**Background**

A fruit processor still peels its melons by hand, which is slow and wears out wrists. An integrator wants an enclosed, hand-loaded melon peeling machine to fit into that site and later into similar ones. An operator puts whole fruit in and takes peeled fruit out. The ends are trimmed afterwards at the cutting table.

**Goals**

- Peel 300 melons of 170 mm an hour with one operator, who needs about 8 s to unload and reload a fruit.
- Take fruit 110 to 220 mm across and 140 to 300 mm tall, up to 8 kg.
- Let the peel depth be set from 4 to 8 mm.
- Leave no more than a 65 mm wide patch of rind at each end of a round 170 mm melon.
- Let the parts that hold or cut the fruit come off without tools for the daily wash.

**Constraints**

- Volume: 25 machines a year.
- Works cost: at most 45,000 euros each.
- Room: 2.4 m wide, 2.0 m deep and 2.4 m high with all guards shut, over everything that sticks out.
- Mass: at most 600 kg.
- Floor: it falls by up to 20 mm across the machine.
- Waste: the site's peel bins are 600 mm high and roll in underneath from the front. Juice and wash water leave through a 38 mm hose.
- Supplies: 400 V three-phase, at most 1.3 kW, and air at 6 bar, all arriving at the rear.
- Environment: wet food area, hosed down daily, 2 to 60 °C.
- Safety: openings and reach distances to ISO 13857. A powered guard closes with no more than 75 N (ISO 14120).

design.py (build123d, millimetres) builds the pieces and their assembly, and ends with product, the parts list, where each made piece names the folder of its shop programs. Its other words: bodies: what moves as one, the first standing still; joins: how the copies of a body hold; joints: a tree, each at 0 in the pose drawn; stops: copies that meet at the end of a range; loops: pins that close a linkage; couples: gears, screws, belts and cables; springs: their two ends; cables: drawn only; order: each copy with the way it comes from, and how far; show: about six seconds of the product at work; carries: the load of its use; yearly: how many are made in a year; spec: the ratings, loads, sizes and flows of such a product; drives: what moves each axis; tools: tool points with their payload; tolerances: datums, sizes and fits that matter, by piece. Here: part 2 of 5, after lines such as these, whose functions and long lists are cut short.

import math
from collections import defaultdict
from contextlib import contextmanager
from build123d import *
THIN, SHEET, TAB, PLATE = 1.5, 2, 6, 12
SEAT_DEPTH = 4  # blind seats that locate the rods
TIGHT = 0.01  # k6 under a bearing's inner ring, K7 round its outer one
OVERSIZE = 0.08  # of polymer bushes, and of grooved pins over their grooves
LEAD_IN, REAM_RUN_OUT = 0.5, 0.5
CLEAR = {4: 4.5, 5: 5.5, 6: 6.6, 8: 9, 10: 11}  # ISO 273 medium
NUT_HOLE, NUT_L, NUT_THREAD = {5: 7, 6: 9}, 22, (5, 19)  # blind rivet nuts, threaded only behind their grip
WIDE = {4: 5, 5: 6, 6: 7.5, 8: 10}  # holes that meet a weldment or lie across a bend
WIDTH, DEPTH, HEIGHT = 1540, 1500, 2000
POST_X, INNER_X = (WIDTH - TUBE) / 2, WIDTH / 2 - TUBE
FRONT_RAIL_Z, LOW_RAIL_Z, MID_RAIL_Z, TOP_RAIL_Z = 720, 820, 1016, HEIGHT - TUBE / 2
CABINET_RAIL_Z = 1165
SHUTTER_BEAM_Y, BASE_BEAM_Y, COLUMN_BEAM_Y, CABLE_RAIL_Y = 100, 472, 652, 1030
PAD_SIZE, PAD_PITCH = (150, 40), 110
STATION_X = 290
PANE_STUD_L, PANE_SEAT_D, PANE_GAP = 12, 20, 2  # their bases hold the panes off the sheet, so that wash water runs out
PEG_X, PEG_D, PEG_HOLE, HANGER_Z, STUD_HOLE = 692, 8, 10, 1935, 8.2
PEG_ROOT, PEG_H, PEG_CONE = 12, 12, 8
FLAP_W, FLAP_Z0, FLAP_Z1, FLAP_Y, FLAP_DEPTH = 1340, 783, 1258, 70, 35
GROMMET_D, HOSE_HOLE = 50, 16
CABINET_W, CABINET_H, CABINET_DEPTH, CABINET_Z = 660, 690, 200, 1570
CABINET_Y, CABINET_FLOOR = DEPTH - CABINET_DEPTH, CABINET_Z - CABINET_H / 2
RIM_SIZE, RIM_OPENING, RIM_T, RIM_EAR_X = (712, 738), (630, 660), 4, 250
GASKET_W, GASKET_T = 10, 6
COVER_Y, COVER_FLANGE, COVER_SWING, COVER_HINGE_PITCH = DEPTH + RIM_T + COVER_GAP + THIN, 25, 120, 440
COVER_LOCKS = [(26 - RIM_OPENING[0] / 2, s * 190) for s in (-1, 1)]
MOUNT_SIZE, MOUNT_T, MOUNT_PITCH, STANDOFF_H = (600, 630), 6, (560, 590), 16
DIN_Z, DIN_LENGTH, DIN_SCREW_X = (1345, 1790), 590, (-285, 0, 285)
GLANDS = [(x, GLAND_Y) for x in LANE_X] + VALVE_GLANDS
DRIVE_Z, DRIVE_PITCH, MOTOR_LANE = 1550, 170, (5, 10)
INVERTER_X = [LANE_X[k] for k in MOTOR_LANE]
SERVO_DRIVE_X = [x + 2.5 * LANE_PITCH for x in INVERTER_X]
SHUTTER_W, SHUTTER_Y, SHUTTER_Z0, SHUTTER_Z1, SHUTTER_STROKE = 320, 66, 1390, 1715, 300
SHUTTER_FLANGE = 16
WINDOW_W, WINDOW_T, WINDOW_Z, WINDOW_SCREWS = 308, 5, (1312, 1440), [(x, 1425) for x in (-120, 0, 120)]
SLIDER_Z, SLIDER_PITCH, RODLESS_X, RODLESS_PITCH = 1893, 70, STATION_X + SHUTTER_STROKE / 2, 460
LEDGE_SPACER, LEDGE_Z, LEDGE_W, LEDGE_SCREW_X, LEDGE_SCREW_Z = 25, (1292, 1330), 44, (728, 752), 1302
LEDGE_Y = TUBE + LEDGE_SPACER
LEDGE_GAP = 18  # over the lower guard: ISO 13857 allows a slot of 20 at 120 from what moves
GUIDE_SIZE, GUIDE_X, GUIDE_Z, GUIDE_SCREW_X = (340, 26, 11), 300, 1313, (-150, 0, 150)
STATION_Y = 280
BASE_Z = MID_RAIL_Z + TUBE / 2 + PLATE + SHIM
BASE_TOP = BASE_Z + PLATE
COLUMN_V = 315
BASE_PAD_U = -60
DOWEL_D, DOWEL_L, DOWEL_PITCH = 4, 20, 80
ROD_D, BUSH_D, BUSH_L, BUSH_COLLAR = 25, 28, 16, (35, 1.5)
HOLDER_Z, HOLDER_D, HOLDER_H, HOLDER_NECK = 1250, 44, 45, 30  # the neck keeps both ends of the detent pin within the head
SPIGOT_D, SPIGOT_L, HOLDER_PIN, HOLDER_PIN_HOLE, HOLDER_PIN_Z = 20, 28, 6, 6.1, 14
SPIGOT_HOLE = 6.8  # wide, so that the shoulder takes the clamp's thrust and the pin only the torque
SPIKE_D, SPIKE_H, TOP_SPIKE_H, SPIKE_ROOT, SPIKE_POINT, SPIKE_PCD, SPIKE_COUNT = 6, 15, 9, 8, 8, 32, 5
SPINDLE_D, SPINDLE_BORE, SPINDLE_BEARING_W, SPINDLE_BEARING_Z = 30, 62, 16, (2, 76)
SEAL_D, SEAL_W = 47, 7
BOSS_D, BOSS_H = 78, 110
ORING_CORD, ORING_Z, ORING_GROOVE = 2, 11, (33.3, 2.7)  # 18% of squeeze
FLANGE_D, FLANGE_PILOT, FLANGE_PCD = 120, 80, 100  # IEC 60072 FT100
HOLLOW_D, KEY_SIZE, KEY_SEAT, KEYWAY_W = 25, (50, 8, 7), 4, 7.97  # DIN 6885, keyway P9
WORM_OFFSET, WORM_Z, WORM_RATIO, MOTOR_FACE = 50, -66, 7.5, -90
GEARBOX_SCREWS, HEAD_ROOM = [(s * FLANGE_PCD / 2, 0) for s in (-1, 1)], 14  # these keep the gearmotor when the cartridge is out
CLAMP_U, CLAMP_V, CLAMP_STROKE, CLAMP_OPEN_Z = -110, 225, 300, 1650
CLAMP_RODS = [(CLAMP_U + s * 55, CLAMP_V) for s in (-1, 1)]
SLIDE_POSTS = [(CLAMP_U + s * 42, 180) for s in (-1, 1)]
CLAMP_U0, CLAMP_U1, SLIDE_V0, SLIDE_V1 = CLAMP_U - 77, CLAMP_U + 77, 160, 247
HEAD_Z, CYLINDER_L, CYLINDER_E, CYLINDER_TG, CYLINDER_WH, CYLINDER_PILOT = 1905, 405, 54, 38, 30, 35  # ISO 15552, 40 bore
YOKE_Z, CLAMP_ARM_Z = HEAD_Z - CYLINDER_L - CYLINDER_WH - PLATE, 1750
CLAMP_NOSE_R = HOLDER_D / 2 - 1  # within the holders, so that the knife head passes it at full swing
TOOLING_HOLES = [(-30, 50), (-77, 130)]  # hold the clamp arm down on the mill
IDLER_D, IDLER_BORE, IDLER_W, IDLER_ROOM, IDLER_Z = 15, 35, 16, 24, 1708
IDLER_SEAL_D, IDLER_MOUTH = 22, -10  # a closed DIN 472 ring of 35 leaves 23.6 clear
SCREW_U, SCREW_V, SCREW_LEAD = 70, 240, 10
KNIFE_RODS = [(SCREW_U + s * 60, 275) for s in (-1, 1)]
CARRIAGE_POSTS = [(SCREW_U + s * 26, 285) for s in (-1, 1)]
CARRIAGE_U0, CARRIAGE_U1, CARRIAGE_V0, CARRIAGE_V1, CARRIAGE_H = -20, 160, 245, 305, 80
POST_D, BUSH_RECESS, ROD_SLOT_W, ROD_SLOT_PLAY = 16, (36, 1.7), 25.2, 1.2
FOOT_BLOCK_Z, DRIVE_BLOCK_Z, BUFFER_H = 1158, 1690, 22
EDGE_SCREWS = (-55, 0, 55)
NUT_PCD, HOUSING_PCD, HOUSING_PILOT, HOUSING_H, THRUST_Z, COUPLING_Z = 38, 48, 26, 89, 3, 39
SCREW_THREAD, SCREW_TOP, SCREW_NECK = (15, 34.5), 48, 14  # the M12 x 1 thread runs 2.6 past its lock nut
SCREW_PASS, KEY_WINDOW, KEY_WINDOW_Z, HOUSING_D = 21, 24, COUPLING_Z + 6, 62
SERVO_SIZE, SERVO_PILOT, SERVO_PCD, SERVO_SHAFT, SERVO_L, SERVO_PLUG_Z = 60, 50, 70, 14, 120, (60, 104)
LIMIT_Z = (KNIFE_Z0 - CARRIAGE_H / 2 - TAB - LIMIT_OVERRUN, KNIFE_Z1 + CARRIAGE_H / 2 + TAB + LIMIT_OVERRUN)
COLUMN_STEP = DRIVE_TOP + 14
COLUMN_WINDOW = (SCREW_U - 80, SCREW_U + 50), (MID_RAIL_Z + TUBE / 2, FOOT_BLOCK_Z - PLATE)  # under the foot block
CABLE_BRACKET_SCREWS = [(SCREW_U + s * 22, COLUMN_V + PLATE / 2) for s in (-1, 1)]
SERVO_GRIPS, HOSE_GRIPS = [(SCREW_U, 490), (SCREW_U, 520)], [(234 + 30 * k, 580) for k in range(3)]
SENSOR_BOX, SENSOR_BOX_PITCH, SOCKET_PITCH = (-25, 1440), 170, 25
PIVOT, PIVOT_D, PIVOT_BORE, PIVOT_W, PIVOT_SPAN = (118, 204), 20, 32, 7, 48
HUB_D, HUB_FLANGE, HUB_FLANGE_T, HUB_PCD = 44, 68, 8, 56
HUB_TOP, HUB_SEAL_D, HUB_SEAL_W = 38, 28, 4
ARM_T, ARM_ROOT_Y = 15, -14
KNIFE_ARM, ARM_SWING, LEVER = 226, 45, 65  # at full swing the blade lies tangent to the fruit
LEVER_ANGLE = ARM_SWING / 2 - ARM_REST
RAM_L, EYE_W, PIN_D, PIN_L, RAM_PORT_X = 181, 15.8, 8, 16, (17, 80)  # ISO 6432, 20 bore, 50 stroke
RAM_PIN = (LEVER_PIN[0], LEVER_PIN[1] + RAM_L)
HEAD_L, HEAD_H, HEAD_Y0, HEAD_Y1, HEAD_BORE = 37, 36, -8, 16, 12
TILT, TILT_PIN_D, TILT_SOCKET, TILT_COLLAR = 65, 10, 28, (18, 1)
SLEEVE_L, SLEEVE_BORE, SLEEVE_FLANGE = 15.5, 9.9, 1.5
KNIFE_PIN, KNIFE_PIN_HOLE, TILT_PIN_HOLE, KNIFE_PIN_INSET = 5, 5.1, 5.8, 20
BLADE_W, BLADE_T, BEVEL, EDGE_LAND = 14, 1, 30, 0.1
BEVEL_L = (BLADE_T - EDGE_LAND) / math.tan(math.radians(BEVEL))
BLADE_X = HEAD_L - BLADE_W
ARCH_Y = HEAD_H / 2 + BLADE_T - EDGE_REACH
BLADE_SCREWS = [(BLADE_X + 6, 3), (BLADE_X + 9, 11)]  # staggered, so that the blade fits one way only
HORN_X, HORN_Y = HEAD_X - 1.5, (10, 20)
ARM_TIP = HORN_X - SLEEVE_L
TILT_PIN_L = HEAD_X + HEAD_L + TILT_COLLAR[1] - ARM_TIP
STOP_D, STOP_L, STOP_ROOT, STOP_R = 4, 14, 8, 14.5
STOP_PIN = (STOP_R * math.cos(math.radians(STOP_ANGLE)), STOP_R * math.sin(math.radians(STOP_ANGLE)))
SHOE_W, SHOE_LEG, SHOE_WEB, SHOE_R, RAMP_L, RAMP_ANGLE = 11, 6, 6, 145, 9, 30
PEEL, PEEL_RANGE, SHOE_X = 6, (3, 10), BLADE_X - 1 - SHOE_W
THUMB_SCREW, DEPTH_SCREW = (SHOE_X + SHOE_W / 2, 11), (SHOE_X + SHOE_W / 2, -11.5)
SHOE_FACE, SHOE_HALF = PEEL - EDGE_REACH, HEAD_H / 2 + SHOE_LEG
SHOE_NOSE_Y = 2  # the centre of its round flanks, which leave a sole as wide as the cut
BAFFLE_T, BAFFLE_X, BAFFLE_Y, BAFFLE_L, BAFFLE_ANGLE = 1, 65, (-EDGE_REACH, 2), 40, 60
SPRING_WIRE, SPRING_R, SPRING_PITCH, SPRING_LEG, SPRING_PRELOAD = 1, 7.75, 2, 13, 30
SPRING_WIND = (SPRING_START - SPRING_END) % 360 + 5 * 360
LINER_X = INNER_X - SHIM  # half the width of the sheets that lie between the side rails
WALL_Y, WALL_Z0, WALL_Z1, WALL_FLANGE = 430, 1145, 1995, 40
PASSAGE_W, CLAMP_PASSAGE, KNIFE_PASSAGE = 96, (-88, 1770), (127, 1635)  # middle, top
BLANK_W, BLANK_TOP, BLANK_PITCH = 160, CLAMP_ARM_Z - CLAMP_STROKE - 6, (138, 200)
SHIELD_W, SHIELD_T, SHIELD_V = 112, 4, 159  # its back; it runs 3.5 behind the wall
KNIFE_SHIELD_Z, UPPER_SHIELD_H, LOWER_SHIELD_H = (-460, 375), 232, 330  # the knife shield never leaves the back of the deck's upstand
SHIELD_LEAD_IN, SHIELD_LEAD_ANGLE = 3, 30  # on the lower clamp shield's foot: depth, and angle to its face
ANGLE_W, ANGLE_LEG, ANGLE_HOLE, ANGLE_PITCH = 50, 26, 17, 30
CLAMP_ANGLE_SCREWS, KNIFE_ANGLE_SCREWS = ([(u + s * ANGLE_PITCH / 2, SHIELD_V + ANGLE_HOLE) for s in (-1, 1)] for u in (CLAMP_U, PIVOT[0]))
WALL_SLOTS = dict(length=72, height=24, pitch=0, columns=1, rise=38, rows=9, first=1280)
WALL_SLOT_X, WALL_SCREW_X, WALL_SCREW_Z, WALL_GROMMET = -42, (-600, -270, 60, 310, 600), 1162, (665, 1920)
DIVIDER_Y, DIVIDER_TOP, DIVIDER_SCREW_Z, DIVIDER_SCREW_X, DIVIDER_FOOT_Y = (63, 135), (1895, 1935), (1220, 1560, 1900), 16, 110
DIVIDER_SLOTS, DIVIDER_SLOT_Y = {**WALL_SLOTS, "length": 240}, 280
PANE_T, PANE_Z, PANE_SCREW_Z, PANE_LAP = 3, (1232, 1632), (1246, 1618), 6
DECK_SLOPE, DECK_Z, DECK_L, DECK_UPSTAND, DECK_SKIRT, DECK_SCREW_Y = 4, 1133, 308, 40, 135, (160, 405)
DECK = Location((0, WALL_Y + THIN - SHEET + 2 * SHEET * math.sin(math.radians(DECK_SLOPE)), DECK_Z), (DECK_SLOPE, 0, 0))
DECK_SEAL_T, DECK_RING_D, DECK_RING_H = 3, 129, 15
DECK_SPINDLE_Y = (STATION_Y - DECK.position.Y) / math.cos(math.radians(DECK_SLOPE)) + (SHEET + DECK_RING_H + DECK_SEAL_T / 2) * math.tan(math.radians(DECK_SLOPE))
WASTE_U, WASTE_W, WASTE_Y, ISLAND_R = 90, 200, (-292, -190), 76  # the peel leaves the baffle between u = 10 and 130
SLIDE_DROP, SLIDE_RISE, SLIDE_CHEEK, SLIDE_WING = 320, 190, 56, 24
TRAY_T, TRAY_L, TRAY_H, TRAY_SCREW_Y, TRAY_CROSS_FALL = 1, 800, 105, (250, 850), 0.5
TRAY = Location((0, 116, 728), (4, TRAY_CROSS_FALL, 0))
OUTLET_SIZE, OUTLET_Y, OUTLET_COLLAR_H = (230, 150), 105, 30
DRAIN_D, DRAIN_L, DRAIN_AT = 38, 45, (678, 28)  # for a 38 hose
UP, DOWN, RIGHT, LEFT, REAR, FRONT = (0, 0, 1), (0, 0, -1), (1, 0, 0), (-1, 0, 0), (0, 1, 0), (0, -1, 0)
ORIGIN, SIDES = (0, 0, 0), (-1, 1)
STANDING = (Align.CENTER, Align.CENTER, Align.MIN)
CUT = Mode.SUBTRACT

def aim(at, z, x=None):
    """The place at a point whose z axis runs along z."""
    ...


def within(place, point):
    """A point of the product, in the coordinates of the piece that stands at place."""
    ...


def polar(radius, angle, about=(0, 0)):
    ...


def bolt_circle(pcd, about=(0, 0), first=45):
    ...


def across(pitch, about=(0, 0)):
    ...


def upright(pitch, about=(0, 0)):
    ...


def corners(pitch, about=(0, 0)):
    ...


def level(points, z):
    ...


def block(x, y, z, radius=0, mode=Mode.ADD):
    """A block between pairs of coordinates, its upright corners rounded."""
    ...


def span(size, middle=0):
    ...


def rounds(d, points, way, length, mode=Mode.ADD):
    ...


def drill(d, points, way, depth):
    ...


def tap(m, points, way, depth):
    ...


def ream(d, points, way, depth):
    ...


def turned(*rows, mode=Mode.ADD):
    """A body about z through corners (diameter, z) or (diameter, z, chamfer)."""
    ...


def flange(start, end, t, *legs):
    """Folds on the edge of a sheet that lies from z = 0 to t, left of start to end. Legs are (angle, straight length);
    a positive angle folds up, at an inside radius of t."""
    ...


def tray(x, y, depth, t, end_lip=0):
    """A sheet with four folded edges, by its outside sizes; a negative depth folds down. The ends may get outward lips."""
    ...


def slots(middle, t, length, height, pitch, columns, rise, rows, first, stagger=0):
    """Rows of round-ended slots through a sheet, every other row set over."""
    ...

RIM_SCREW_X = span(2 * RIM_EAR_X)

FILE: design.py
# ================================================================ Wet zone

def make_deck():
    """Drains to the front; peel drops through an opening ahead of each spindle."""
    half = LINER_X - 2 * SHEET
    with BuildPart() as deck:
        block((-half, half), (-DECK_L, 0), (0, SHEET))
        flange((half, 0), (-half, 0), SHEET, (90 - DECK_SLOPE, DECK_UPSTAND))
        flange((-half, -DECK_L), (half, -DECK_L), SHEET, (-90, 25))
        flange((half, -DECK_L), (half, 0), SHEET, (-90, DECK_SKIRT))
        flange((-half, 0), (-half, -DECK_L), SHEET, (-90, DECK_SKIRT))
        block(span(WIDTH), (-20, 0), (-DECK_SKIRT - SHEET, -20), mode=CUT)  # clears the base beam
        spindles = across(2 * STATION_X, (0, DECK_SPINDLE_Y))
        drill(DECK_RING_D - 2 * SHEET, spindles, UP, SHEET)  # the spindle cartridge lifts out through it
        with BuildSketch():
            with Locations(*across(2 * STATION_X, (WASTE_U, sum(WASTE_Y) / 2))):
                Rectangle(WASTE_W + 1, WASTE_Y[1] - WASTE_Y[0])
            with Locations(*spindles):
                Circle(ISLAND_R, mode=CUT)
        extrude(amount=SHEET, mode=CUT)
        drill(WIDE[6], [within(DECK, (-INNER_X, y, MID_RAIL_Z)) for y in DECK_SCREW_Y], RIGHT, 2 * INNER_X)
        drill(WIDE[6], [within(DECK, (x, WALL_Y, WALL_SCREW_Z)) for x in WALL_SCREW_X], (0, *polar(1, -DECK_SLOPE)), 10)
    return deck.part


def make_deck_ring():
    """Welded round the spindle's hole, it keeps the deck's juice off the gearmotor."""
    return make_ring(DECK_RING_D - 2 * SHEET, DECK_RING_D, DECK_RING_H)


def make_deck_seal():
    """Stretched over the spindle's boss, it roofs the deck ring."""
    with BuildPart() as seal:
        rounds(FLANGE_D + 24, [ORIGIN], UP, DECK_SEAL_T)
        drill(BOSS_D - 0.6, [ORIGIN], UP, DECK_SEAL_T)
    return seal.part


def make_waste_slide():
    """Welded into the deck at y = 0. Above it a narrow-winged wall catches the peel; below, a channel leads it through the drip tray."""
    half, y0, y1 = WASTE_W / 2 - 2 * THIN, -SLIDE_DROP, SLIDE_RISE
    with BuildPart() as slide:
        block((-half, half), (y0, y1), (0, THIN))
        flange((half, y0), (half, y1), THIN, (90, SLIDE_CHEEK - 2 * THIN))
        flange((-half, y1), (-half, y0), THIN, (90, SLIDE_CHEEK - 2 * THIN))
        block(span(WASTE_W), (10, y1), (SLIDE_WING, SLIDE_CHEEK), mode=CUT)  # clears the fruit and the baffle
    return slide.part


OUTLETS = across(2 * STATION_X, (WASTE_U, OUTLET_Y))


def make_drip_tray():
    """Juice and wash water run to a spigot in its right front corner; the peel drops through two collared outlets into bins."""
    half, y0, y1, wall = LINER_X - 2 * TRAY_T, 2 * TRAY_T, TRAY_L - 2 * TRAY_T, TRAY_H - 2 * TRAY_T
    with BuildPart() as pan:  # its four corners are welded shut after folding
        block((-half, half), (y0, y1), (0, TRAY_T))
        flange((-half, y0), (half, y0), TRAY_T, (90, wall))
        flange((half, y0), (half, y1), TRAY_T, (90 + TRAY_CROSS_FALL, wall))
        flange((half, y1), (-half, y1), TRAY_T, (90, wall))
        flange((-half, y1), (-half, y0), TRAY_T, (90 - TRAY_CROSS_FALL, wall))
        for x, y in OUTLETS:
            block(span(OUTLET_SIZE[0], x), span(OUTLET_SIZE[1], y), (0, TRAY_T), 3, CUT)
        drill(DRAIN_D - 2 * THIN, [DRAIN_AT], UP, TRAY_T)
        for s in SIDES:
            drill(WIDE[6], [within(TRAY, (s * INNER_X, y, LOW_RAIL_Z)) for y in TRAY_SCREW_Y], Vector(-s, 0, 0).rotate(Axis.Y, -TRAY_CROSS_FALL), 10)
    return pan.part


def make_outlet_collar():
    """Half the upstand round a peel outlet: one end and half of each side."""
    half, leg = OUTLET_SIZE[1] / 2 - THIN, (90, OUTLET_SIZE[0] / 2 - THIN)
    with BuildPart() as collar:
        block((-half, half), (0, OUTLET_COLLAR_H), (0, THIN))
        flange((half, 0), (half, OUTLET_COLLAR_H), THIN, leg)
        flange((-half, OUTLET_COLLAR_H), (-half, 0), THIN, leg)
    return collar.part


def make_drain_spigot():
    return make_ring(DRAIN_D - 2 * THIN, DRAIN_D, DRAIN_L)


BLANK_SCREWS = corners(BLANK_PITCH, (0, (WALL_Z0 + BLANK_TOP) / 2))
BLANK_X = span(2 * STATION_X, CLAMP_PASSAGE[0])


def pane_screws(pattern, middle=0):
    return [(x, z) for x in span(pattern["length"] - 30, middle) for z in PANE_SCREW_Z]


def make_splash_wall():
    """Parts the wet zone from the drives. Its passages are open below, so that it drops over the arms, whose shields shut them."""
    half = LINER_X - 2 * THIN
    with BuildPart() as wall:
        block((-half, half), (WALL_Z0, WALL_Z1), (0, THIN))
        flange((half, WALL_Z0 + DECK_UPSTAND), (half, WALL_Z1), THIN, (-90, WALL_FLANGE))
        flange((-half, WALL_Z1), (-half, WALL_Z0 + DECK_UPSTAND), THIN, (-90, WALL_FLANGE))
        for x in span(2 * STATION_X):
            for u, top in (CLAMP_PASSAGE, KNIFE_PASSAGE):
                block(span(PASSAGE_W, x + u), (WALL_Z0 - 20, top), (0, THIN), 10, CUT)
        slots(WALL_SLOT_X, THIN, **WALL_SLOTS)
        drill(CLEAR[6], pane_screws(WALL_SLOTS, WALL_SLOT_X) + [(middle + x, z) for middle in BLANK_X for x, z in BLANK_SCREWS], UP, THIN)
        drill(WIDE[6], [(x, WALL_SCREW_Z) for x in WALL_SCREW_X] + [(DIVIDER_SCREW_X, z) for z in DIVIDER_SCREW_Z], UP, THIN)
        drill(GROMMET_D, [(s * WALL_GROMMET[0], WALL_GROMMET[1]) for s in SIDES], UP, THIN)
        drill(WIDE[6], [(-INNER_X, TOP_RAIL_Z, THIN - WALL_FLANGE / 2)], RIGHT, 2 * INNER_X)
    return wall.part


def make_passage_blank():
    """Shuts the clamp's passage below the arm's travel."""
    with BuildPart() as blank:
        block(span(BLANK_W), (WALL_Z0, BLANK_TOP), (0, THIN), 5)
        drill(CLEAR[6], BLANK_SCREWS, UP, THIN)
    return blank.part


def make_knife_shield():
    """Rides with the carriage behind the wall, and covers the knife arm's passage."""
    middle, screw_z = KNIFE_PASSAGE[0], CARRIAGE_H / 2 + TAB + SHEET - ANGLE_HOLE
    with BuildPart() as shield:
        block(span(SHIELD_W, middle), KNIFE_SHIELD_Z, (0, SHIELD_T), 8)
        block(span(PASSAGE_W - 10, middle), span(ARM_T + 4), (0, SHIELD_T), 3, CUT)
        drill(WIDE[4], corners((ANGLE_PITCH, 2 * screw_z), (PIVOT[0], 0)), UP, SHIELD_T)
    return shield.part


def clamp_shield(face, height):
    """Stands on the clamp arm behind the wall, or hangs under it, and covers its passage."""
    way = math.copysign(1, height)
    with BuildPart() as shield:
        block(span(SHIELD_W, CLAMP_PASSAGE[0]), (face + way, face + height), (0, SHIELD_T), 3)
        drill(WIDE[4], across(ANGLE_PITCH, (CLAMP_U, face + way * ANGLE_HOLE)), UP, SHIELD_T)
    return shield.part


def make_upper_clamp_shield():
    return clamp_shield(CLAMP_ARM_Z + PLATE, UPPER_SHIELD_H)


def make_lower_clamp_shield():
    """Its bevelled foot slips behind the deck's upstand, even if it lies on the wall."""
    foot, length = CLAMP_ARM_Z - LOWER_SHIELD_H, SHIELD_LEAD_IN / math.tan(math.radians(SHIELD_LEAD_ANGLE))
    with BuildPart() as shield:
        add(clamp_shield(CLAMP_ARM_Z, -LOWER_SHIELD_H))
        with BuildSketch(Plane.YZ.offset(CLAMP_PASSAGE[0])):
            Polygon((foot, SHIELD_T - SHIELD_LEAD_IN), (foot + length, SHIELD_T), (foot, SHIELD_T))
        extrude(amount=SHIELD_W / 2, both=True, mode=CUT)
    return shield.part


def make_shield_angle():
    """Its outer faces lie on y = 0 and z = 0."""
    x0, x1 = span(ANGLE_W)
    with BuildPart() as angle:
        block((x0, x1), (2 * SHEET, ANGLE_LEG), (0, SHEET))
        flange((x0, 2 * SHEET), (x1, 2 * SHEET), SHEET, (90, ANGLE_LEG - 2 * SHEET))
        drill(CLEAR[4], across(ANGLE_PITCH, (0, ANGLE_HOLE)), UP, SHEET)
        drill(CLEAR[4], level(across(ANGLE_PITCH), ANGLE_HOLE), REAR, SHEET)
    return angle.part


def make_divider():
    """Guards one station from the other, from the deck to the roof beams and from the guard to the wall; x runs to the rear."""
    front, step, rear, foot = DIVIDER_Y[0] + 2 * THIN, DIVIDER_Y[1], WALL_Y - 2 * THIN, LEDGE_Z[1] + 2 * THIN
    low, high = (DECK_Z + 6 - (WALL_Y - y) * math.tan(math.radians(DECK_SLOPE)) for y in (step, rear))
    with BuildPart() as divider:
        with BuildSketch():
            Polygon((front, foot), (step, foot), (step, low), (rear, high), (rear, DIVIDER_TOP[1]), (step, DIVIDER_TOP[1]), (step, DIVIDER_TOP[0]), (front, DIVIDER_TOP[0]))
        extrude(amount=THIN)
        flange((rear, WALL_Z0), (rear, DIVIDER_TOP[1]), THIN, (90, 26))
        flange((front, DIVIDER_TOP[0]), (front, foot), THIN, (90, 16))
        flange((front, foot), (step - 6, foot), THIN, (90, 26))
        slots(DIVIDER_SLOT_Y, THIN, **DIVIDER_SLOTS)
        drill(CLEAR[6], pane_screws(DIVIDER_SLOTS, DIVIDER_SLOT_Y), UP, THIN)
        drill(WIDE[6], [(rear, z, DIVIDER_SCREW_X + THIN / 2) for z in DIVIDER_SCREW_Z], RIGHT, 10)
        drill(WIDE[6], [(DIVIDER_FOOT_Y, foot, DIVIDER_SCREW_X + THIN / 2)], FRONT, 10)
    return divider.part


def slot_pane(pattern):
    """A clear pane that shuts a row of sight slots to fingers and juice."""
    with BuildPart() as pane:
        block(span(pattern["length"] + 2 * PANE_LAP), PANE_Z, (0, PANE_T), 8)
        drill(WIDE[6], pane_screws(pattern), UP, PANE_T)
    return pane.part


def make_wall_pane():
    return slot_pane(WALL_SLOTS)


def make_divider_pane():
    return slot_pane(DIVIDER_SLOTS)


def make_shutter():
    """A leaf with both edges folded back, hung from its slider."""
    half, neck, top, edge = SHUTTER_W / 2 - 2 * SHEET, SLIDER_PITCH / 2 + 25, SLIDER_Z + 15, (-90, SHUTTER_FLANGE - 2 * SHEET)
    with BuildPart() as shutter:
        with BuildSketch():
            side = [(half, SHUTTER_Z0), (half, SHUTTER_Z1), (neck, top)]
            Polygon(*side, *[(-x, z) for x, z in reversed(side)])
        extrude(amount=SHEET)
        flange((half, SHUTTER_Z0), (half, SHUTTER_Z1), SHEET, edge)
        flange((-half, SHUTTER_Z1), (-half, SHUTTER_Z0), SHEET, edge)
        drill(CLEAR[6], across(SLIDER_PITCH, (0, SLIDER_Z)) + WINDOW_SCREWS, UP, SHEET)
    return shutter.part


def make_shutter_window():
    """Carries the shutter down behind the sill, and leaves the cut in view."""
    with BuildPart() as window:
        block(span(WINDOW_W), WINDOW_Z, (0, WINDOW_T), 5)
        drill(WIDE[6], WINDOW_SCREWS, UP, WINDOW_T)
    return window.part


LEDGE_SCREWS = [(s * x, LEDGE_SCREW_Z) for s in SIDES for x in LEDGE_SCREW_X]
GUIDE_SCREWS = [(s * GUIDE_X + x, GUIDE_Z) for s in SIDES for x in GUIDE_SCREW_X]


def make_shutter_rest():
    """An angle from post to post behind the sill. It backs the foot of each shutter against a push, holds the divider's front,
    and keeps hands out of the gap under the sill."""
    half, top = WIDTH / 2 - 8, LEDGE_Z[1] - 2 * SHEET
    with BuildPart() as rest:
        block((-half, half), (LEDGE_Z[0], top), (0, SHEET))
        block(span(FLAP_W), (FLAP_Z1 + LEDGE_GAP, top), (0, SHEET), 5)
        flange((half, top), (-half, top), SHEET, (-90, LEDGE_W - 2 * SHEET))
        drill(WIDE[6], LEDGE_SCREWS, UP, SHEET)
        drill(WIDE[4], GUIDE_SCREWS, UP, SHEET)
        drill(WIDE[6], [(DIVIDER_SCREW_X, top, LEDGE_Y + SHEET - DIVIDER_FOOT_Y)], REAR, 10)
    return rest.part


def make_shutter_guide():
    """A wear strip behind the whole width of the shut shutter's foot."""
    with BuildPart() as guide:
        block(span(GUIDE_SIZE[0]), span(GUIDE_SIZE[1]), (0, GUIDE_SIZE[2]), 5)
        drill(4, [(x, 0) for x in GUIDE_SCREW_X], UP, GUIDE_SIZE[2])
    return guide.part


# ================================================================ Cabinet, about its middle

RIM_EARS = [(x, z - CABINET_Z) for x in RIM_SCREW_X for z in (CABINET_RAIL_Z, TOP_RAIL_Z)]


def make_cabinet_tub():
    """Back and sides in one U; top, floor and rim are welded on all round."""
    (x0, x1), (y0, y1), side = span(CABINET_W - 4 * THIN), span(CABINET_H - 2 * THIN), (-90, CABINET_DEPTH - 2 * THIN)
    with BuildPart() as tub:
        block((x0, x1), (y0, y1), (0, THIN))
        flange((x1, y0), (x1, y1), THIN, side)
        flange((x0, y1), (x0, y0), THIN, side)
    return tub.part


def cabinet_end():
    with BuildSketch() as plan:
        with Locations((0, CABINET_Y + CABINET_DEPTH / 2)):
            Rectangle(CABINET_W, CABINET_DEPTH)
        fillet(plan.vertices().group_by(Axis.Y)[0], 2 * THIN)
    extrude(plan.sketch, THIN)


def make_cabinet_top():
    with BuildPart() as top:
        cabinet_end()
    return top.part


def make_cabinet_floor():
    with BuildPart() as floor:
        cabinet_end()
        drill(16.3, GLANDS, UP, THIN)
    return floor.part


def make_cabinet_rim():
    with BuildPart() as rim:
        with BuildSketch():
            RectangleRounded(*RIM_SIZE, 8)
            with Locations(*[(x, y - math.copysign(18, y)) for x, y in RIM_EARS]):
                SlotOverall(66, 30, rotation=90)
            RectangleRounded(*RIM_OPENING, 8, mode=CUT)
        extrude(amount=RIM_T)
        drill(WIDE[6], RIM_EARS, UP, RIM_T)
    return rim.part


def make_cabinet_gasket():
    with BuildPart() as gasket:
        with BuildSketch():
            RectangleRounded(*(size + 2 * GASKET_W for size in RIM_OPENING), 8 + GASKET_W)
            RectangleRounded(*RIM_OPENING, 8, mode=CUT)
        extrude(amount=GASKET_T)
    return gasket.part


def make_cabinet_cover():
    """A hinged door; its edges are folded outward, so that its flat face lies on the gasket."""
    with BuildPart() as cover:
        tray(span(CABINET_W), span(CABINET_H), -COVER_FLANGE, THIN)
        drill(16.3, COVER_LOCKS, UP, THIN)
    return cover.part


def make_mounting_plate():
    drives = [p for x in INVERTER_X + SERVO_DRIVE_X for p in upright(DRIVE_PITCH, (x, DRIVE_Z - CABINET_Z))]
    with BuildPart() as plate:
        block(span(MOUNT_SIZE[0]), span(MOUNT_SIZE[1]), (0, MOUNT_T), 5)
        drill(WIDE[6], corners(MOUNT_PITCH), UP, MOUNT_T)
        drill(4, drives + [(x, z - CABINET_Z) for x in DIN_SCREW_X for z in DIN_Z], UP, MOUNT_T)
    return plate.part


# ================================================================ Station structure, about the spindle's axis

SHELVES = [(CLAMP_U, BASE_Z), (CLAMP_U, HEAD_Z), (SCREW_U, FOOT_BLOCK_Z), (SCREW_U, DRIVE_BLOCK_Z)]
COLUMN_SCREWS = [(u + du, z + PLATE / 2) for u, z in SHELVES for du in EDGE_SCREWS]
COLUMN_DOWELS = [p for u, z in SHELVES for p in across(DOWEL_PITCH, (u, z + PLATE / 2))]
COLUMN_PADS = [(CLAMP_U, MID_RAIL_Z), (SCREW_U, MID_RAIL_Z), (CLAMP_U, TOP_RAIL_Z)]
COLUMN_BOLTS = [p for pad in COLUMN_PADS for p in across(PAD_PITCH, pad)]
BASE_BOLTS = across(PAD_PITCH, (BASE_PAD_U, BASE_BEAM_Y - STATION_Y))
CYLINDER_SCREWS = corners((CYLINDER_TG, CYLINDER_TG), (CLAMP_U, CLAMP_V))
SCREW_AT = (SCREW_U, SCREW_V)

def make_column():
    right, foot, step, top = SCREW_U + 80, MID_RAIL_Z - 22, COLUMN_STEP, TOP_RAIL_Z + 22
    with BuildPart() as column:
        with BuildSketch() as outline:
            Polygon((CLAMP_U0, foot), (right, foot), (right, step), (CLAMP_U1, step), (CLAMP_U1, top), (CLAMP_U0, top))
            fillet(outline.vertices(), 10)
        extrude(amount=PLATE)
        block(span(90, CLAMP_U), (BASE_TOP + 40, HEAD_Z - 10), (0, PLATE), 15, CUT)  # windows for hoses and washing
        block(span(100, SCREW_U), (LIMIT_Z[0] + 30, LIMIT_Z[1] - 30), (0, PLATE), 15, CUT)
        block(*COLUMN_WINDOW, (0, PLATE), 15, CUT)
        drill(CLEAR[6], COLUMN_SCREWS, UP, PLATE)
        drill(DOWEL_D, COLUMN_DOWELS, UP, PLATE)
        drill(WIDE[8], COLUMN_BOLTS, UP, PLATE)
        drill(12, [(SCREW_U, z) for z in LIMIT_Z], UP, PLATE)  # M12 x 1
        drill(5, upright(SENSOR_BOX_PITCH, SENSOR_BOX), UP, PLATE)
        tap(6, [(u, step, PLATE / 2) for u, _ in CABLE_BRACKET_SCREWS], FRONT, 12)
    return column.part


def make_cable_bracket():
    """Its glands grip the servo's cables and the fixed end of the carriage's hose loop."""
    (u0, u1), (v0, v1), end = span(70, SCREW_U), span(40, HOSE_GRIPS[0][1]), HOSE_GRIPS[-1][0] + 20
    with BuildPart() as bracket:
        with BuildSketch() as plan:
            Polygon((u0, COLUMN_V - 6), (u1, COLUMN_V - 6), (u1, v0), (end, v0), (end, v1), (u0, v1))
            fillet(plan.vertices(), 8)
        extrude(amount=TAB)
        drill(CLEAR[6], CABLE_BRACKET_SCREWS, UP, TAB)
        drill(16, SERVO_GRIPS + HOSE_GRIPS, UP, TAB)  # M16 x 1.5
    return bracket.part


def rod_seats(points, face):
    """Blind H7 seats in a plate's face, with the hole for the rod's bolt."""
    drill(CLEAR[10], points, UP, PLATE)
    drill(ROD_D, level(points, PLATE - SEAT_DEPTH if face == UP else 0), UP, SEAT_DEPTH)


def edge_threads(middle):
    tap(6, [(middle + du, COLUMN_V, PLATE / 2) for du in EDGE_SCREWS], FRONT, 15)
    ream(DOWEL_D, [(u, COLUMN_V, PLATE / 2) for u in span(DOWEL_PITCH, middle)], FRONT, DOWEL_L - PLATE + 1)


def make_base_plate():
    nose = FLANGE_D / 2 + 4
    with BuildPart() as base:
        with BuildSketch() as plan:
            Polygon((-nose, -nose), (nose, -nose), (nose, 110), (CLAMP_U1, COLUMN_V), (CLAMP_U0, COLUMN_V), (CLAMP_U0, 170), (-nose, 30))
            fillet(plan.vertices().filter_by(lambda v: v.Y < COLUMN_V), 50)
        extrude(amount=PLATE)
        drill(FLANGE_PILOT, [ORIGIN], UP, PLATE)
        drill(CLEAR[8], bolt_circle(FLANGE_PCD) + GEARBOX_SCREWS, UP, PLATE)
        drill(WIDE[8], BASE_BOLTS, UP, PLATE)
        rod_seats(CLAMP_RODS, UP)
        edge_threads(CLAMP_U)
    return base.part


def shelf(u0, u1, v0):
    """A plate that stands out from the column."""
    with BuildSketch() as plan:
        Polygon((u0, v0), (u1, v0), (u1, COLUMN_V), (u0, COLUMN_V))
        fillet(plan.vertices().group_by(Axis.Y)[0], 20)
    extrude(plan.sketch, PLATE)
    edge_threads((u0 + u1) / 2)


def make_head_plate():
    with BuildPart() as head:
        shelf(CLAMP_U0, CLAMP_U1, CLAMP_V - 32)
        rod_seats(CLAMP_RODS, DOWN)
        drill(CYLINDER_PILOT, [(CLAMP_U, CLAMP_V)], UP, PLATE)
        drill(CLEAR[6], CYLINDER_SCREWS, UP, PLATE)
    return head.part


def make_foot_block():
    with BuildPart() as foot:
        shelf(*span(160, SCREW_U), SCREW_V - 36)
        rod_seats(KNIFE_RODS, UP)
        drill(22, [SCREW_AT], UP, PLATE)
        drill(HOUSING_PILOT, level([SCREW_AT], 2.5), UP, PLATE)  # the floating bearing slides in it
    return foot.part


def make_drive_block():
    with BuildPart() as drive:
        shelf(*span(160, SCREW_U), SCREW_V - 36)
        rod_seats(KNIFE_RODS, DOWN)
        drill(HOUSING_PILOT, [SCREW_AT], UP, PLATE)
        drill(CLEAR[6], bolt_circle(HOUSING_PCD, SCREW_AT), UP, PLATE)
    return drive.part


def tie_rod(d, length, lower, upper):
    """A round bar with a tapped hole (thread, depth) in each end."""
    with BuildPart() as rod:
        turned((0, 0), (d, 0, 1), (d, length, 1), (0, length))
        tap(lower[0], [ORIGIN], UP, lower[1])
        tap(upper[0], [(0, 0, length)], DOWN, upper[1])
    return rod.part


def guide_rod(z0, z1):
    """Ground bar, h7, that sits in the seats of two plates."""
    return tie_rod(ROD_D, z1 - z0 + 2 * SEAT_DEPTH, (10, 20), (10, 20))


def make_clamp_guide_rod():
    return guide_rod(BASE_TOP, HEAD_Z)


def make_carriage_guide_rod():
    return guide_rod(FOOT_BLOCK_Z + PLATE, DRIVE_BLOCK_Z)


# ================================================================ A1: spindle, from the base plate's top

SHOULDER_Z = HOLDER_Z - HOLDER_H - BASE_TOP
KEY_Z = WORM_Z - PLATE
SPIKES = level([polar(SPIKE_PCD / 2, 90 + 360 * k / SPIKE_COUNT) for k in range(SPIKE_COUNT)], HOLDER_H)


def make_spindle_housing():
    pilot, bore, top_seat = FLANGE_PILOT - 0.03, SPINDLE_BORE - 2 * TIGHT, SPINDLE_BEARING_Z[1] + SPINDLE_BEARING_W + 0.3
    with BuildPart() as housing:
        turned((bore, -5, 1), (pilot, -5, LEAD_IN), (pilot, 0), (FLANGE_D, 0, LEAD_IN), (FLANGE_D, PLATE, 1), (BOSS_D, PLATE), (BOSS_D, BOSS_H, 2),
               (SEAL_D, BOSS_H, 1), (SEAL_D, top_seat + 2), (56, top_seat + 2), (56, top_seat), (bore, top_seat))
        drill(65, [(0, 0, SPINDLE_BEARING_Z[0])], DOWN, 2.15)  # DIN 472 groove
        drill(CLEAR[8], bolt_circle(FLANGE_PCD), UP, PLATE)
        drill(HEAD_ROOM, GEARBOX_SCREWS, UP, PLATE)
    return housing.part


def make_spindle_shaft():
    tail, seat, spigot = HOLLOW_D - 0.02, SPINDLE_D + TIGHT, SPIGOT_D - 0.04
    collar, end, top = (SPINDLE_BEARING_Z[0] + SPINDLE_BEARING_W, SPINDLE_BEARING_Z[1]), KEY_Z - 34, SHOULDER_Z + SPIGOT_L
    with BuildPart() as shaft:
        turned((0, end), (tail, end, 1), (tail, -2), (seat, -2, 1), (seat, collar[0]), (36, collar[0], LEAD_IN), (36, collar[1], LEAD_IN), (seat, collar[1]),
               (seat, SHOULDER_Z, 1), (spigot, SHOULDER_Z), (spigot, top, 1), (0, top))
        with BuildSketch(Plane.YZ.offset(HOLLOW_D / 2 - KEY_SEAT)):
            with Locations((0, KEY_Z)):
                SlotCenterToCenter(KEY_SIZE[0] - KEY_SIZE[1], KEYWAY_W, rotation=90)
        extrude(amount=KEY_SEAT, mode=CUT)
        drill(SPIGOT_HOLE, [(-SPIGOT_D, 0, SHOULDER_Z + HOLDER_PIN_Z)], RIGHT, 2 * SPIGOT_D)
    return shaft.part


def make_slinger_cap():
    """An O-ring in its bore seals it and grips the shaft, in the cold and in hot wash."""
    bore, skirt, (z0, z1) = SPINDLE_D + 0.2, BOSS_D + 4, span(ORING_GROOVE[1], ORING_Z)
    with BuildPart() as cap:
        turned((bore, 3, LEAD_IN), (skirt, 3), (skirt, -6), (92, -6), (92, 8), (44, 18), (bore, 18),
               (bore, z1), (ORING_GROOVE[0], z1), (ORING_GROOVE[0], z0), (bore, z0))
    return cap.part


def make_fruit_holder():
    with BuildPart() as holder:
        turned((SPIGOT_D, 0, LEAD_IN), (HOLDER_NECK, 0, 1), (HOLDER_NECK, 24), (HOLDER_D, 31), (HOLDER_D, HOLDER_H, 1),
               (0, HOLDER_H), (0, SPIGOT_L + 2), (SPIGOT_D, SPIGOT_L + 2))
        ream(SPIGOT_D, [ORIGIN], UP, SPIGOT_L + 2)
        ream(SPIKE_D, SPIKES, DOWN, SPIKE_ROOT)
        drill(HOLDER_PIN_HOLE, [(-HOLDER_NECK, 0, HOLDER_PIN_Z)], RIGHT, 2 * HOLDER_NECK)  # its cross pin drives it, and pulls out by hand for washing
    return holder.part


def pointed_pin(height):
    d = SPIKE_D - 0.04
    with BuildPart() as spike:
        turned((0, -SPIKE_ROOT), (d, -SPIKE_ROOT, LEAD_IN), (d, height - SPIKE_POINT), (0.6, height), (0, height))
    return spike.part


def make_spike():
    return pointed_pin(SPIKE_H)


def make_top_spike():
    """All cone, so that it lets go as the clamp rises and the fruit stays on the lower holder."""
    return pointed_pin(TOP_SPIKE_H)


# ================================================================ A2: clamp

def make_clamp_yoke():
    with BuildPart() as yoke:
        block((CLAMP_U0, CLAMP_U1), (SLIDE_V0, SLIDE_V1), (0, PLATE), 15)
        drill(BUSH_D, CLAMP_RODS, UP, PLATE)
        drill(13, [(CLAMP_U, CLAMP_V)], UP, PLATE)
        rod_seats(SLIDE_POSTS, UP)
    return yoke.part


def make_clamp_arm():
    fork = span(CYLINDER_E + 8, CLAMP_U)
    throat = CLAMP_V - CYLINDER_E / 2 - 2
    with BuildPart() as arm:
        with BuildSketch() as plan:
            Polygon((-20, -CLAMP_NOSE_R), (34, -CLAMP_NOSE_R), (-54, SLIDE_V0), (CLAMP_U1, SLIDE_V0), (CLAMP_U1, SLIDE_V1), (fork[1], SLIDE_V1), (fork[1], throat),
                    (fork[0], throat), (fork[0], SLIDE_V1), (CLAMP_U0, SLIDE_V1), (CLAMP_U0, SLIDE_V0), (-134, SLIDE_V0))
            fillet(plan.vertices().filter_by(lambda v: v.Y > 0), 6)
            fillet(plan.vertices().filter_by(lambda v: v.Y < 0), CLAMP_NOSE_R)
        extrude(amount=PLATE)
        drill(BUSH_D, CLAMP_RODS, UP, PLATE)
        drill(CLEAR[6], TOOLING_HOLES, UP, PLATE)
        drill(CLEAR[4], CLAMP_ANGLE_SCREWS, UP, PLATE)
        rod_seats(SLIDE_POSTS + [(0, 0)], DOWN)
    return arm.part


def make_slide_post():
    return guide_rod(YOKE_Z + PLATE, CLAMP_ARM_Z)


def make_idler_housing():
    """No wider than the holders, so that the knife head passes it; z = 0 is the bearing's lower face."""
    top, pilot = CLAMP_ARM_Z - IDLER_Z, ROD_D - 0.03
    with BuildPart() as housing:
        turned((IDLER_BORE, IDLER_MOUTH, LEAD_IN), (HOLDER_D, IDLER_MOUTH, 1), (HOLDER_D, top, 1), (pilot, top), (pilot, top + 3, LEAD_IN), (10, top + 3), (10, IDLER_ROOM),
               (30, IDLER_ROOM), (30, IDLER_W), (IDLER_BORE, IDLER_W))
        drill(37, [ORIGIN], DOWN, 1.6)  # DIN 472 groove
    return housing.part


def make_idler_shaft():
    spigot, seat, shoulder = SPIGOT_D - 0.04, IDLER_D + TIGHT, CLAMP_OPEN_Z + HOLDER_H - IDLER_Z
    with BuildPart() as shaft:
        turned((0, shoulder - SPIGOT_L), (spigot, shoulder - SPIGOT_L, 1), (spigot, shoulder), (IDLER_SEAL_D, shoulder), (IDLER_SEAL_D, -1, LEAD_IN), (20, -1), (20, 0),
               (seat, 0), (seat, IDLER_W + 4, LEAD_IN), (0, IDLER_W + 4))
        turned((14.3, IDLER_W), (16, IDLER_W), (16, IDLER_W + 1.1), (14.3, IDLER_W + 1.1), mode=CUT)  # DIN 471 groove
        drill(SPIGOT_HOLE, [(-SPIGOT_D, 0, shoulder - HOLDER_PIN_Z)], RIGHT, 2 * SPIGOT_D)
    return shaft.part


# ================================================================ A3: knife carriage

def make_carriage_block():
    with BuildPart() as carriage:
        block((CARRIAGE_U0, CARRIAGE_U1), (CARRIAGE_V0, CARRIAGE_V1), span(CARRIAGE_H), 12)
        drill(NUT_PCD + 8, level([SCREW_AT], -CARRIAGE_H / 2), UP, CARRIAGE_H)  # clears the ball nut and its screws
        drill(BUSH_D, level(KNIFE_RODS[1:], -CARRIAGE_H / 2), UP, CARRIAGE_H)
        for s in SIDES:
            drill(BUSH_RECESS[0], level(KNIFE_RODS[1:], s * CARRIAGE_H / 2), (0, 0, -s), BUSH_RECESS[1])  # the plates shut the bushes in
        with BuildSketch():  # the second rod runs in a slot, as acetal grows and shrinks more than the steel that spaces the rods
            with Locations(KNIFE_RODS[0]):
                SlotCenterToCenter(ROD_SLOT_PLAY, ROD_SLOT_W)
        extrude(amount=CARRIAGE_H / 2, both=True, mode=CUT)
        drill(POST_D, level(CARRIAGE_POSTS, -CARRIAGE_H / 2), UP, CARRIAGE_H)
    return carriage.part


def carriage_plate(*tail):
    nose = across(ANGLE_W, (PIVOT[0], SHIELD_V + 5))
    with BuildSketch() as plan:
        Polygon((CARRIAGE_U0, CARRIAGE_V1), (CARRIAGE_U0, CARRIAGE_V0), (SCREW_U - 25, SCREW_V - 28), *nose, (CARRIAGE_U1, CARRIAGE_V0), *tail, (CARRIAGE_U1, CARRIAGE_V1))
        fillet(plan.vertices(), 8)
    extrude(plan.sketch, TAB)
    drill(BUSH_D + 1, KNIFE_RODS, UP, TAB)
    drill(CLEAR[8], CARRIAGE_POSTS + [PIVOT], UP, TAB)
    drill(4, KNIFE_ANGLE_SCREWS, UP, TAB)


def make_carriage_top_plate():
    with BuildPart() as plate:
        carriage_plate()
        drill(28.5, [SCREW_AT], UP, TAB)
        drill(5, bolt_circle(NUT_PCD, SCREW_AT, first=0), UP, TAB)
    return plate.part


def make_carriage_bottom_plate():
    edge, end = RAM_PIN[0] + 18, RAM_PIN[1] + 16
    with BuildPart() as plate:
        carriage_plate((edge, CARRIAGE_V1 - 15), (edge, end), (CARRIAGE_U1, end))
        drill(22, [SCREW_AT], UP, TAB)
        drill(CLEAR[8], [RAM_PIN], UP, TAB)
    return plate.part


def make_carriage_post():
    return tie_rod(POST_D + 0.08, CARRIAGE_H, (8, 16), (8, 16))


def make_cylinder_post():
    return tie_rod(POST_D, (CARRIAGE_H + ARM_T) / 2, (8, 16), (6, 13))


def make_servo_housing():
    """Holds the ball screw's bearing pair and the servo; it stands on the drive block at z = 0."""
    pilot, ring_z = HOUSING_PILOT - 0.03, THRUST_Z + 16
    with BuildPart() as housing:
        turned((SCREW_PASS, -5), (pilot, -5, LEAD_IN), (pilot, 0), (HOUSING_D, 0, 1), (HOUSING_D, HOUSING_H - 26), (82, HOUSING_H - 16), (82, HOUSING_H, 1),
               (SERVO_PILOT, HOUSING_H, LEAD_IN), (SERVO_PILOT, HOUSING_H - 5), (44, HOUSING_H - 5), (44, ring_z + 6), (28, ring_z + 6, LEAD_IN),
               (28, THRUST_Z), (24, THRUST_Z), (24, THRUST_Z - 1), (SCREW_PASS, THRUST_Z - 1))
        drill(29.4, [(0, 0, ring_z)], UP, 1.3)  # DIN 472 groove
        tap(6, bolt_circle(HOUSING_PCD), UP, 15)
        tap(5, level(bolt_circle(SERVO_PCD), HOUSING_H), DOWN, 10)
        drill(KEY_WINDOW, [(0, 0, KEY_WINDOW_Z)], RIGHT, 40)  # way in for the coupling's key
    return housing.part


def make_screw_slinger():
    """Stretched over the ball screw's neck, it roofs the floating bearing."""
    with BuildPart() as slinger:
        rounds(HOUSING_PILOT + 14, [ORIGIN], UP, DECK_SEAL_T)
        drill(SCREW_NECK - 0.4, [ORIGIN], UP, DECK_SEAL_T)
    return slinger.part


# ================================================================ A4 and A5: knife arm and head

def make_pivot_pin():
    seat, end, collar = PIVOT_D + TIGHT, CARRIAGE_H / 2, PIVOT_SPAN / 2
    with BuildPart() as pin:
        turned((0, -end), (seat, -end, 1), (seat, -collar), (23, -collar), (23, collar), (seat, collar), (seat, end, 1), (0, end))
        for s in SIDES:
            tap(8, [(0, 0, s * end)], (0, 0, -s), 16)
    return pin.part


def make_arm_hub():
    bore, ring_z, face = PIVOT_BORE - 2 * TIGHT, PIVOT_SPAN / 2 + PIVOT_W, -ARM_T / 2
    with BuildPart() as hub:
        turned((bore, -ring_z - 5, LEAD_IN), (HUB_D, -ring_z - 5, 1), (HUB_D, face - HUB_FLANGE_T), (HUB_FLANGE, face - HUB_FLANGE_T, 1),
               (HUB_FLANGE, face, LEAD_IN), (HUB_D, face), (HUB_D, HUB_TOP, 1), (HUB_SEAL_D, HUB_TOP, LEAD_IN), (HUB_SEAL_D, ring_z), (bore, ring_z))
        drill(33.7, [(0, 0, -ring_z - 0.2)], DOWN, 1.3)  # DIN 472 groove
        drill(5, level(bolt_circle(HUB_PCD), face), DOWN, HUB_FLANGE_T)
    return hub.part


def make_knife_arm():
    """A bell crank: the long arm ends in a socket for the tilt pin and a horn for the stop pins and spring; the lever takes the cylinder."""
    lever_pin, under = polar(LEVER, LEVER_ANGLE), -ARM_T / 2
    with BuildPart() as arm:
        with BuildSketch() as plan:
            Circle(HUB_FLANGE / 2 + 2)
            Polygon((0, ARM_ROOT_Y), (ARM_TIP, HEAD_Y0), (ARM_TIP, HORN_Y[0]), (HORN_X, HORN_Y[0]), (HORN_X, HORN_Y[1]), (0, HORN_Y[1]))
            fillet(plan.vertices().filter_by(lambda v: v.X > LEVER), 1)
            SlotCenterPoint(polar(LEVER / 2, LEVER_ANGLE), lever_pin, 20)
            fillet(plan.vertices().filter_by(lambda v: math.hypot(v.X, v.Y) < LEVER and abs(v.Y) > 1), 6)
        extrude(amount=ARM_T / 2, both=True)
        drill(HUB_D + 0.4, [(0, 0, under)], UP, ARM_T)
        drill(CLEAR[5], level(bolt_circle(HUB_PCD), under), UP, ARM_T)
        drill(6, level([lever_pin], under), UP, ARM_T)
        ream(TILT_PIN_D, [(ARM_TIP, 0, 0)], LEFT, TILT_SOCKET + 1)
        drill(KNIFE_PIN_HOLE, [(ARM_TIP - KNIFE_PIN_INSET, 0, under)], UP, ARM_T)
    return arm.part


TILT_JOURNAL = TILT_PIN_D - 0.03


def make_tilt_pin():
    """Carries head, spring and sleeve as one unit, which plugs into the arm; z = 0 is the socket's mouth."""
    with BuildPart() as pin:
        turned((0, -TILT_SOCKET), (TILT_JOURNAL, -TILT_SOCKET, 1), (TILT_JOURNAL, TILT_PIN_L), (15, TILT_PIN_L), (15, TILT_PIN_L + 4, 1), (0, TILT_PIN_L + 4))
        drill(TILT_PIN_HOLE, [(-TILT_PIN_D, 0, -KNIFE_PIN_INSET)], RIGHT, 2 * TILT_PIN_D)
    return pin.part


def make_knife_head():
    with BuildPart() as head:
        with BuildSketch(Plane.YZ) as section:
            with Locations(((HEAD_Y0 + HEAD_Y1) / 2, 0)):
                Rectangle(HEAD_Y1 - HEAD_Y0, HEAD_H)
            fillet(section.vertices().group_by(Axis.X)[0], 3.5)
        extrude(amount=HEAD_L)
        drill(HEAD_BORE, [ORIGIN], RIGHT, HEAD_L)
        ream(STOP_D, [(0, STOP_PIN[0], s * STOP_PIN[1]) for s in SIDES], RIGHT, STOP_ROOT)
        for s in SIDES:
            tap(4, level(BLADE_SCREWS, s * HEAD_H / 2), (0, 0, -s), 8.5)
        tap(5, level([THUMB_SCREW], HEAD_H / 2), DOWN, 12)
        drill(5, [(DEPTH_SCREW[0], HEAD_Y1, DEPTH_SCREW[1])], FRONT, HEAD_Y1 - HEAD_Y0)
    return head.part


def make_blade():
    """An arch of hardened strip, bevelled inside; the peel leaves through it. Its axis is z, the edge lies on z = 0."""
    inner = HEAD_H / 2
    leg = HEAD_Y1 - ARCH_Y
    with BuildPart() as blade:
        with BuildSketch():
            for r, mode in ((inner + BLADE_T, Mode.ADD), (inner, CUT)):
                with BuildLine():
                    ThreePointArc((-r, 0), (0, -r), (r, 0))
                    Polyline((r, 0), (r, leg), (-r, leg), (-r, 0))
                make_face(mode=mode)
        extrude(amount=BLADE_W)
        Cone(inner + BLADE_T - EDGE_LAND, inner - BLADE_T + EDGE_LAND, 2 * BEVEL_L, align=STANDING, rotation=(0, 0, 90), mode=CUT)
        drill(CLEAR[4], [(-HEAD_H, y - ARCH_Y, x - BLADE_X) for x, y in BLADE_SCREWS], RIGHT, 2 * HEAD_H)
    return blade.part


SHOE_SLOT = [THUMB_SCREW[1] + PEEL - depth for depth in reversed(PEEL_RANGE)]


def make_depth_shoe():
    """Rides on the rind with a short land just ahead of the edge, behind a ramp; its hollow face turns the head square to the fruit,
    and its round flanks pass the holders at any tilt."""
    end, flanks = HEAD_Y1 + 6, [(SHOE_NOSE_Y, s * SHOE_HALF) for s in SIDES]
    with BuildPart() as shoe:
        with BuildSketch(Plane.YZ.offset(SHOE_X)) as section:
            with BuildLine():
                ThreePointArc(flanks[0], (SHOE_NOSE_Y - SHOE_HALF, 0), flanks[1])
                Polyline(flanks[1], (end, SHOE_HALF), (end, -SHOE_HALF), flanks[0])
            make_face()
            fillet(section.vertices().group_by(Axis.X)[-1], 3)
            with Locations(Pos(SHOE_FACE - SHOE_R, 0) * Rot(0, 0, 180)):
                Circle(SHOE_R, mode=CUT)
            with Locations((SHOE_FACE + SHOE_WEB, HEAD_H / 2)):
                RectangleRounded(2 * end, HEAD_H + 0.3, 3.2, align=(Align.MIN, Align.MAX), mode=CUT)
        extrude(amount=SHOE_W)
        rise = RAMP_L * math.tan(math.radians(RAMP_ANGLE))
        with Locations(aim((SHOE_X, SHOE_FACE - SHOE_R, 0), RIGHT, FRONT)):
            Cone(SHOE_R + rise, SHOE_R - rise, 2 * RAMP_L, align=STANDING, mode=CUT)
        with BuildSketch(Plane.XY.offset(HEAD_H / 2)):
            with Locations((THUMB_SCREW[0], sum(SHOE_SLOT) / 2)):
                SlotCenterToCenter(SHOE_SLOT[1] - SHOE_SLOT[0], CLEAR[5], rotation=90)
        extrude(amount=SHOE_LEG, mode=CUT)
    return shoe.part


def make_peel_baffle():
    """Stands across the peel's way behind the blade, where the fruit has fallen away, and turns the peel down into the waste slide."""
    (y0, y1), neck = BAFFLE_Y, BAFFLE_X - 4
    with BuildPart() as baffle:
        with BuildSketch():
            Polygon((BLADE_X + 1, HEAD_Y1), (BLADE_X + 1, HEAD_Y0), (HEAD_L, HEAD_Y0), (neck, y0), (BAFFLE_X, y0), (BAFFLE_X, y1), (neck, y1), (HEAD_L, HEAD_Y1))
        extrude(amount=BAFFLE_T)
        flange((BAFFLE_X, y0), (BAFFLE_X, y1), BAFFLE_T, (-BAFFLE_ANGLE, BAFFLE_L))
        drill(CLEAR[4], BLADE_SCREWS, UP, BAFFLE_T)
    return baffle.part


def make_spring_sleeve():
    """Pressed on the tilt pin, it keeps head and spring there."""
    with BuildPart() as sleeve:
        turned((SLEEVE_BORE, 0), (17, 0), (17, SLEEVE_FLANGE), (13, SLEEVE_FLANGE), (13, SLEEVE_L, 0.3), (SLEEVE_BORE, SLEEVE_L))
    return sleeve.part


SPRING_H = SPRING_PITCH * SPRING_WIND / 360
SPRING_TIPS = [(SPRING_R, SPRING_LEG, 0), (*polar(SPRING_LEG, -SPRING_WIND - 90, polar(SPRING_R, -SPRING_WIND)), SPRING_H)]


def make_tilt_spring():
    with BuildPart() as spring:
        with BuildLine() as wire:
            coil = Helix(SPRING_PITCH, SPRING_H, SPRING_R, lefthand=True)
            Line(SPRING_TIPS[0], coil @ 0)
            Line(coil @ 1, SPRING_TIPS[1])
        with BuildSketch(Plane(SPRING_TIPS[0], z_dir=FRONT)):
            Circle(SPRING_WIRE / 2)
        sweep(path=wire.wire())
    return spring.part


# ================================================================ Bought: fasteners, stainless A2

HEXAGON = {4: (7, 2.8), 6: (10, 4), 8: (13, 5.3), 10: (16, 6.4), 12: (18, 7.5), 16: (24, 10), 20: (30, 12.5)}  # across flats, head height
CAP_HEAD = {3: (5.5, 2.5), 4: (7, 3), 5: (8.5, 4), 6: (10, 5), 8: (13, 6)}  # diameter, key
BUTTON_HEAD = {4: (7.6, 2.2, 2.5), 5: (9.5, 2.75, 3), 6: (10.5, 3.3, 4)}  # diameter, height, key


def hexagon(flats, z0, z1, mode=Mode.ADD):
    with BuildSketch(Plane.XY.offset(z0)) as section:
        RegularPolygon(flats / 2, 6, major_radius=False)
    extrude(section.sketch, z1 - z0, mode=mode)


def shank(m, length, z=0):
    turned((0, z - length), (m, z - length, 0.5), (m, z), (0, z))


def make_hex_bolt(m, length):
    with BuildPart() as bolt:
        hexagon(HEXAGON[m][0], 0, HEXAGON[m][1])
        shank(m, length)
    return bolt.part


def make_cap_screw(m, length):
    head, key = CAP_HEAD[m]
    with BuildPart() as screw:
        turned((0, 0), (head, 0), (head, m, m / 10), (0, m))
        hexagon(key, 0.45 * m, m, CUT)
        shank(m, length)
    return screw.part


def make_button_screw(m, length):
    head, high, key = BUTTON_HEAD[m]
    with BuildPart() as screw:
        turned((0, 0), (head, 0), (head, 0.15 * high), (0.9 * head, 0.4 * high), (0.45 * head, high), (0, high))
        hexagon(key, 0.4 * high, high, CUT)
        shank(m, length)
    return screw.part


def make_set_screw(m, length):
    with BuildPart() as screw:
        shank(m, length)
        hexagon(m / 2, -0.6 * m, 0, CUT)
    return screw.part


def make_shoulder_screw(length):
    """ISO 7379, 8 x M6; the shoulder stands on z = 0."""
    with BuildPart() as screw:
        turned((0, 0), (PIN_D - 0.03, 0), (PIN_D - 0.03, length), (13, length), (13, length + 5.5, 0.5), (0, length + 5.5))
        hexagon(4, length + 2, length + 5.5, CUT)
        shank(6, 11)
    return screw.part


def make_thumb_screw():
    """DIN 653: its low head passes the holders."""
    with BuildPart() as screw:
        turned((0, 0), (20, 0, 0.5), (20, 4, 0.5), (0, 4))
        shank(5, 16)
    return screw.part


def make_nut(m, height):
    with BuildPart() as nut:
        hexagon(HEXAGON[m][0], 0, height)
        drill(m, [ORIGIN], UP, height)
    return nut.part


def make_rivet_nut(m):  # flush head; without the bulge that setting throws up behind the wall
    with BuildPart() as nut:
        turned((m + 0.2, 0), (NUT_HOLE[m], 0), (NUT_HOLE[m], -NUT_L, 1), (0, -NUT_L), (0, -NUT_THREAD[1]), (m, -NUT_THREAD[1]), (m, -NUT_THREAD[0]), (m + 0.2, -NUT_THREAD[0]))
    return nut.part


WELD_STUD_L, WELD_STUD_RIM = 16, 0.8


def make_weld_stud():
    """ISO 13918 PT, M6."""
    with BuildPart() as stud:
        turned((0, 0), (7.5, 0), (7.5, WELD_STUD_RIM), (6, WELD_STUD_RIM), (6, WELD_STUD_L, 0.5), (0, WELD_STUD_L))
    return stud.part


def make_pane_stud():
    """An M6 spot-weld stud, whose round base is the pane's seat."""
    with BuildPart() as stud:
        turned((0, 0), (PANE_SEAT_D, 0), (PANE_SEAT_D, PANE_GAP), (6, PANE_GAP), (6, PANE_GAP + PANE_STUD_L, 0.5), (0, PANE_GAP + PANE_STUD_L))
    return stud.part


def make_dowel(d, length):
    with BuildPart() as dowel:
        turned((0, 0), (d, 0, d / 10), (d, length, d / 10), (0, length))
    return dowel.part


def make_guard_peg():
    """Its cone draws the upper guard home from 4 off."""
    d = PEG_D + OVERSIZE
    with BuildPart() as peg:
        turned((0, -PEG_ROOT), (d, -PEG_ROOT, 0.8), (d, PEG_H), (2, PEG_H + PEG_CONE), (0, PEG_H + PEG_CONE))
    return peg.part


def make_detent_pin(d, grip):
    """Its head stands on z = 0; a sprung ball rises behind what it holds."""
    shaft, end = d - 0.04, -grip - 6
    with BuildPart() as pin:
        turned((0, end), (shaft, end, 1), (shaft, 0), (d + 2, 0), (d + 2, 3.5), (2 * d, 4), (2 * d, 6, 0.5), (0, 6))
        with Locations((shaft / 2 - 1.6, 0, -grip - 1.2)):
            Sphere(2)
    return pin.part


def make_ring(bore, outside, height):
    with BuildPart() as ring:
        turned((bore, 0), (outside, 0), (outside, height), (bore, height))
    return ring.part


def make_circlip(bore, outside, thickness):
    with BuildPart() as clip:
        rounds(outside, [ORIGIN], UP, thickness)
        drill(bore, [ORIGIN], UP, thickness)
        block((0, outside), span(outside / 6), (0, thickness), mode=CUT)
    return clip.part
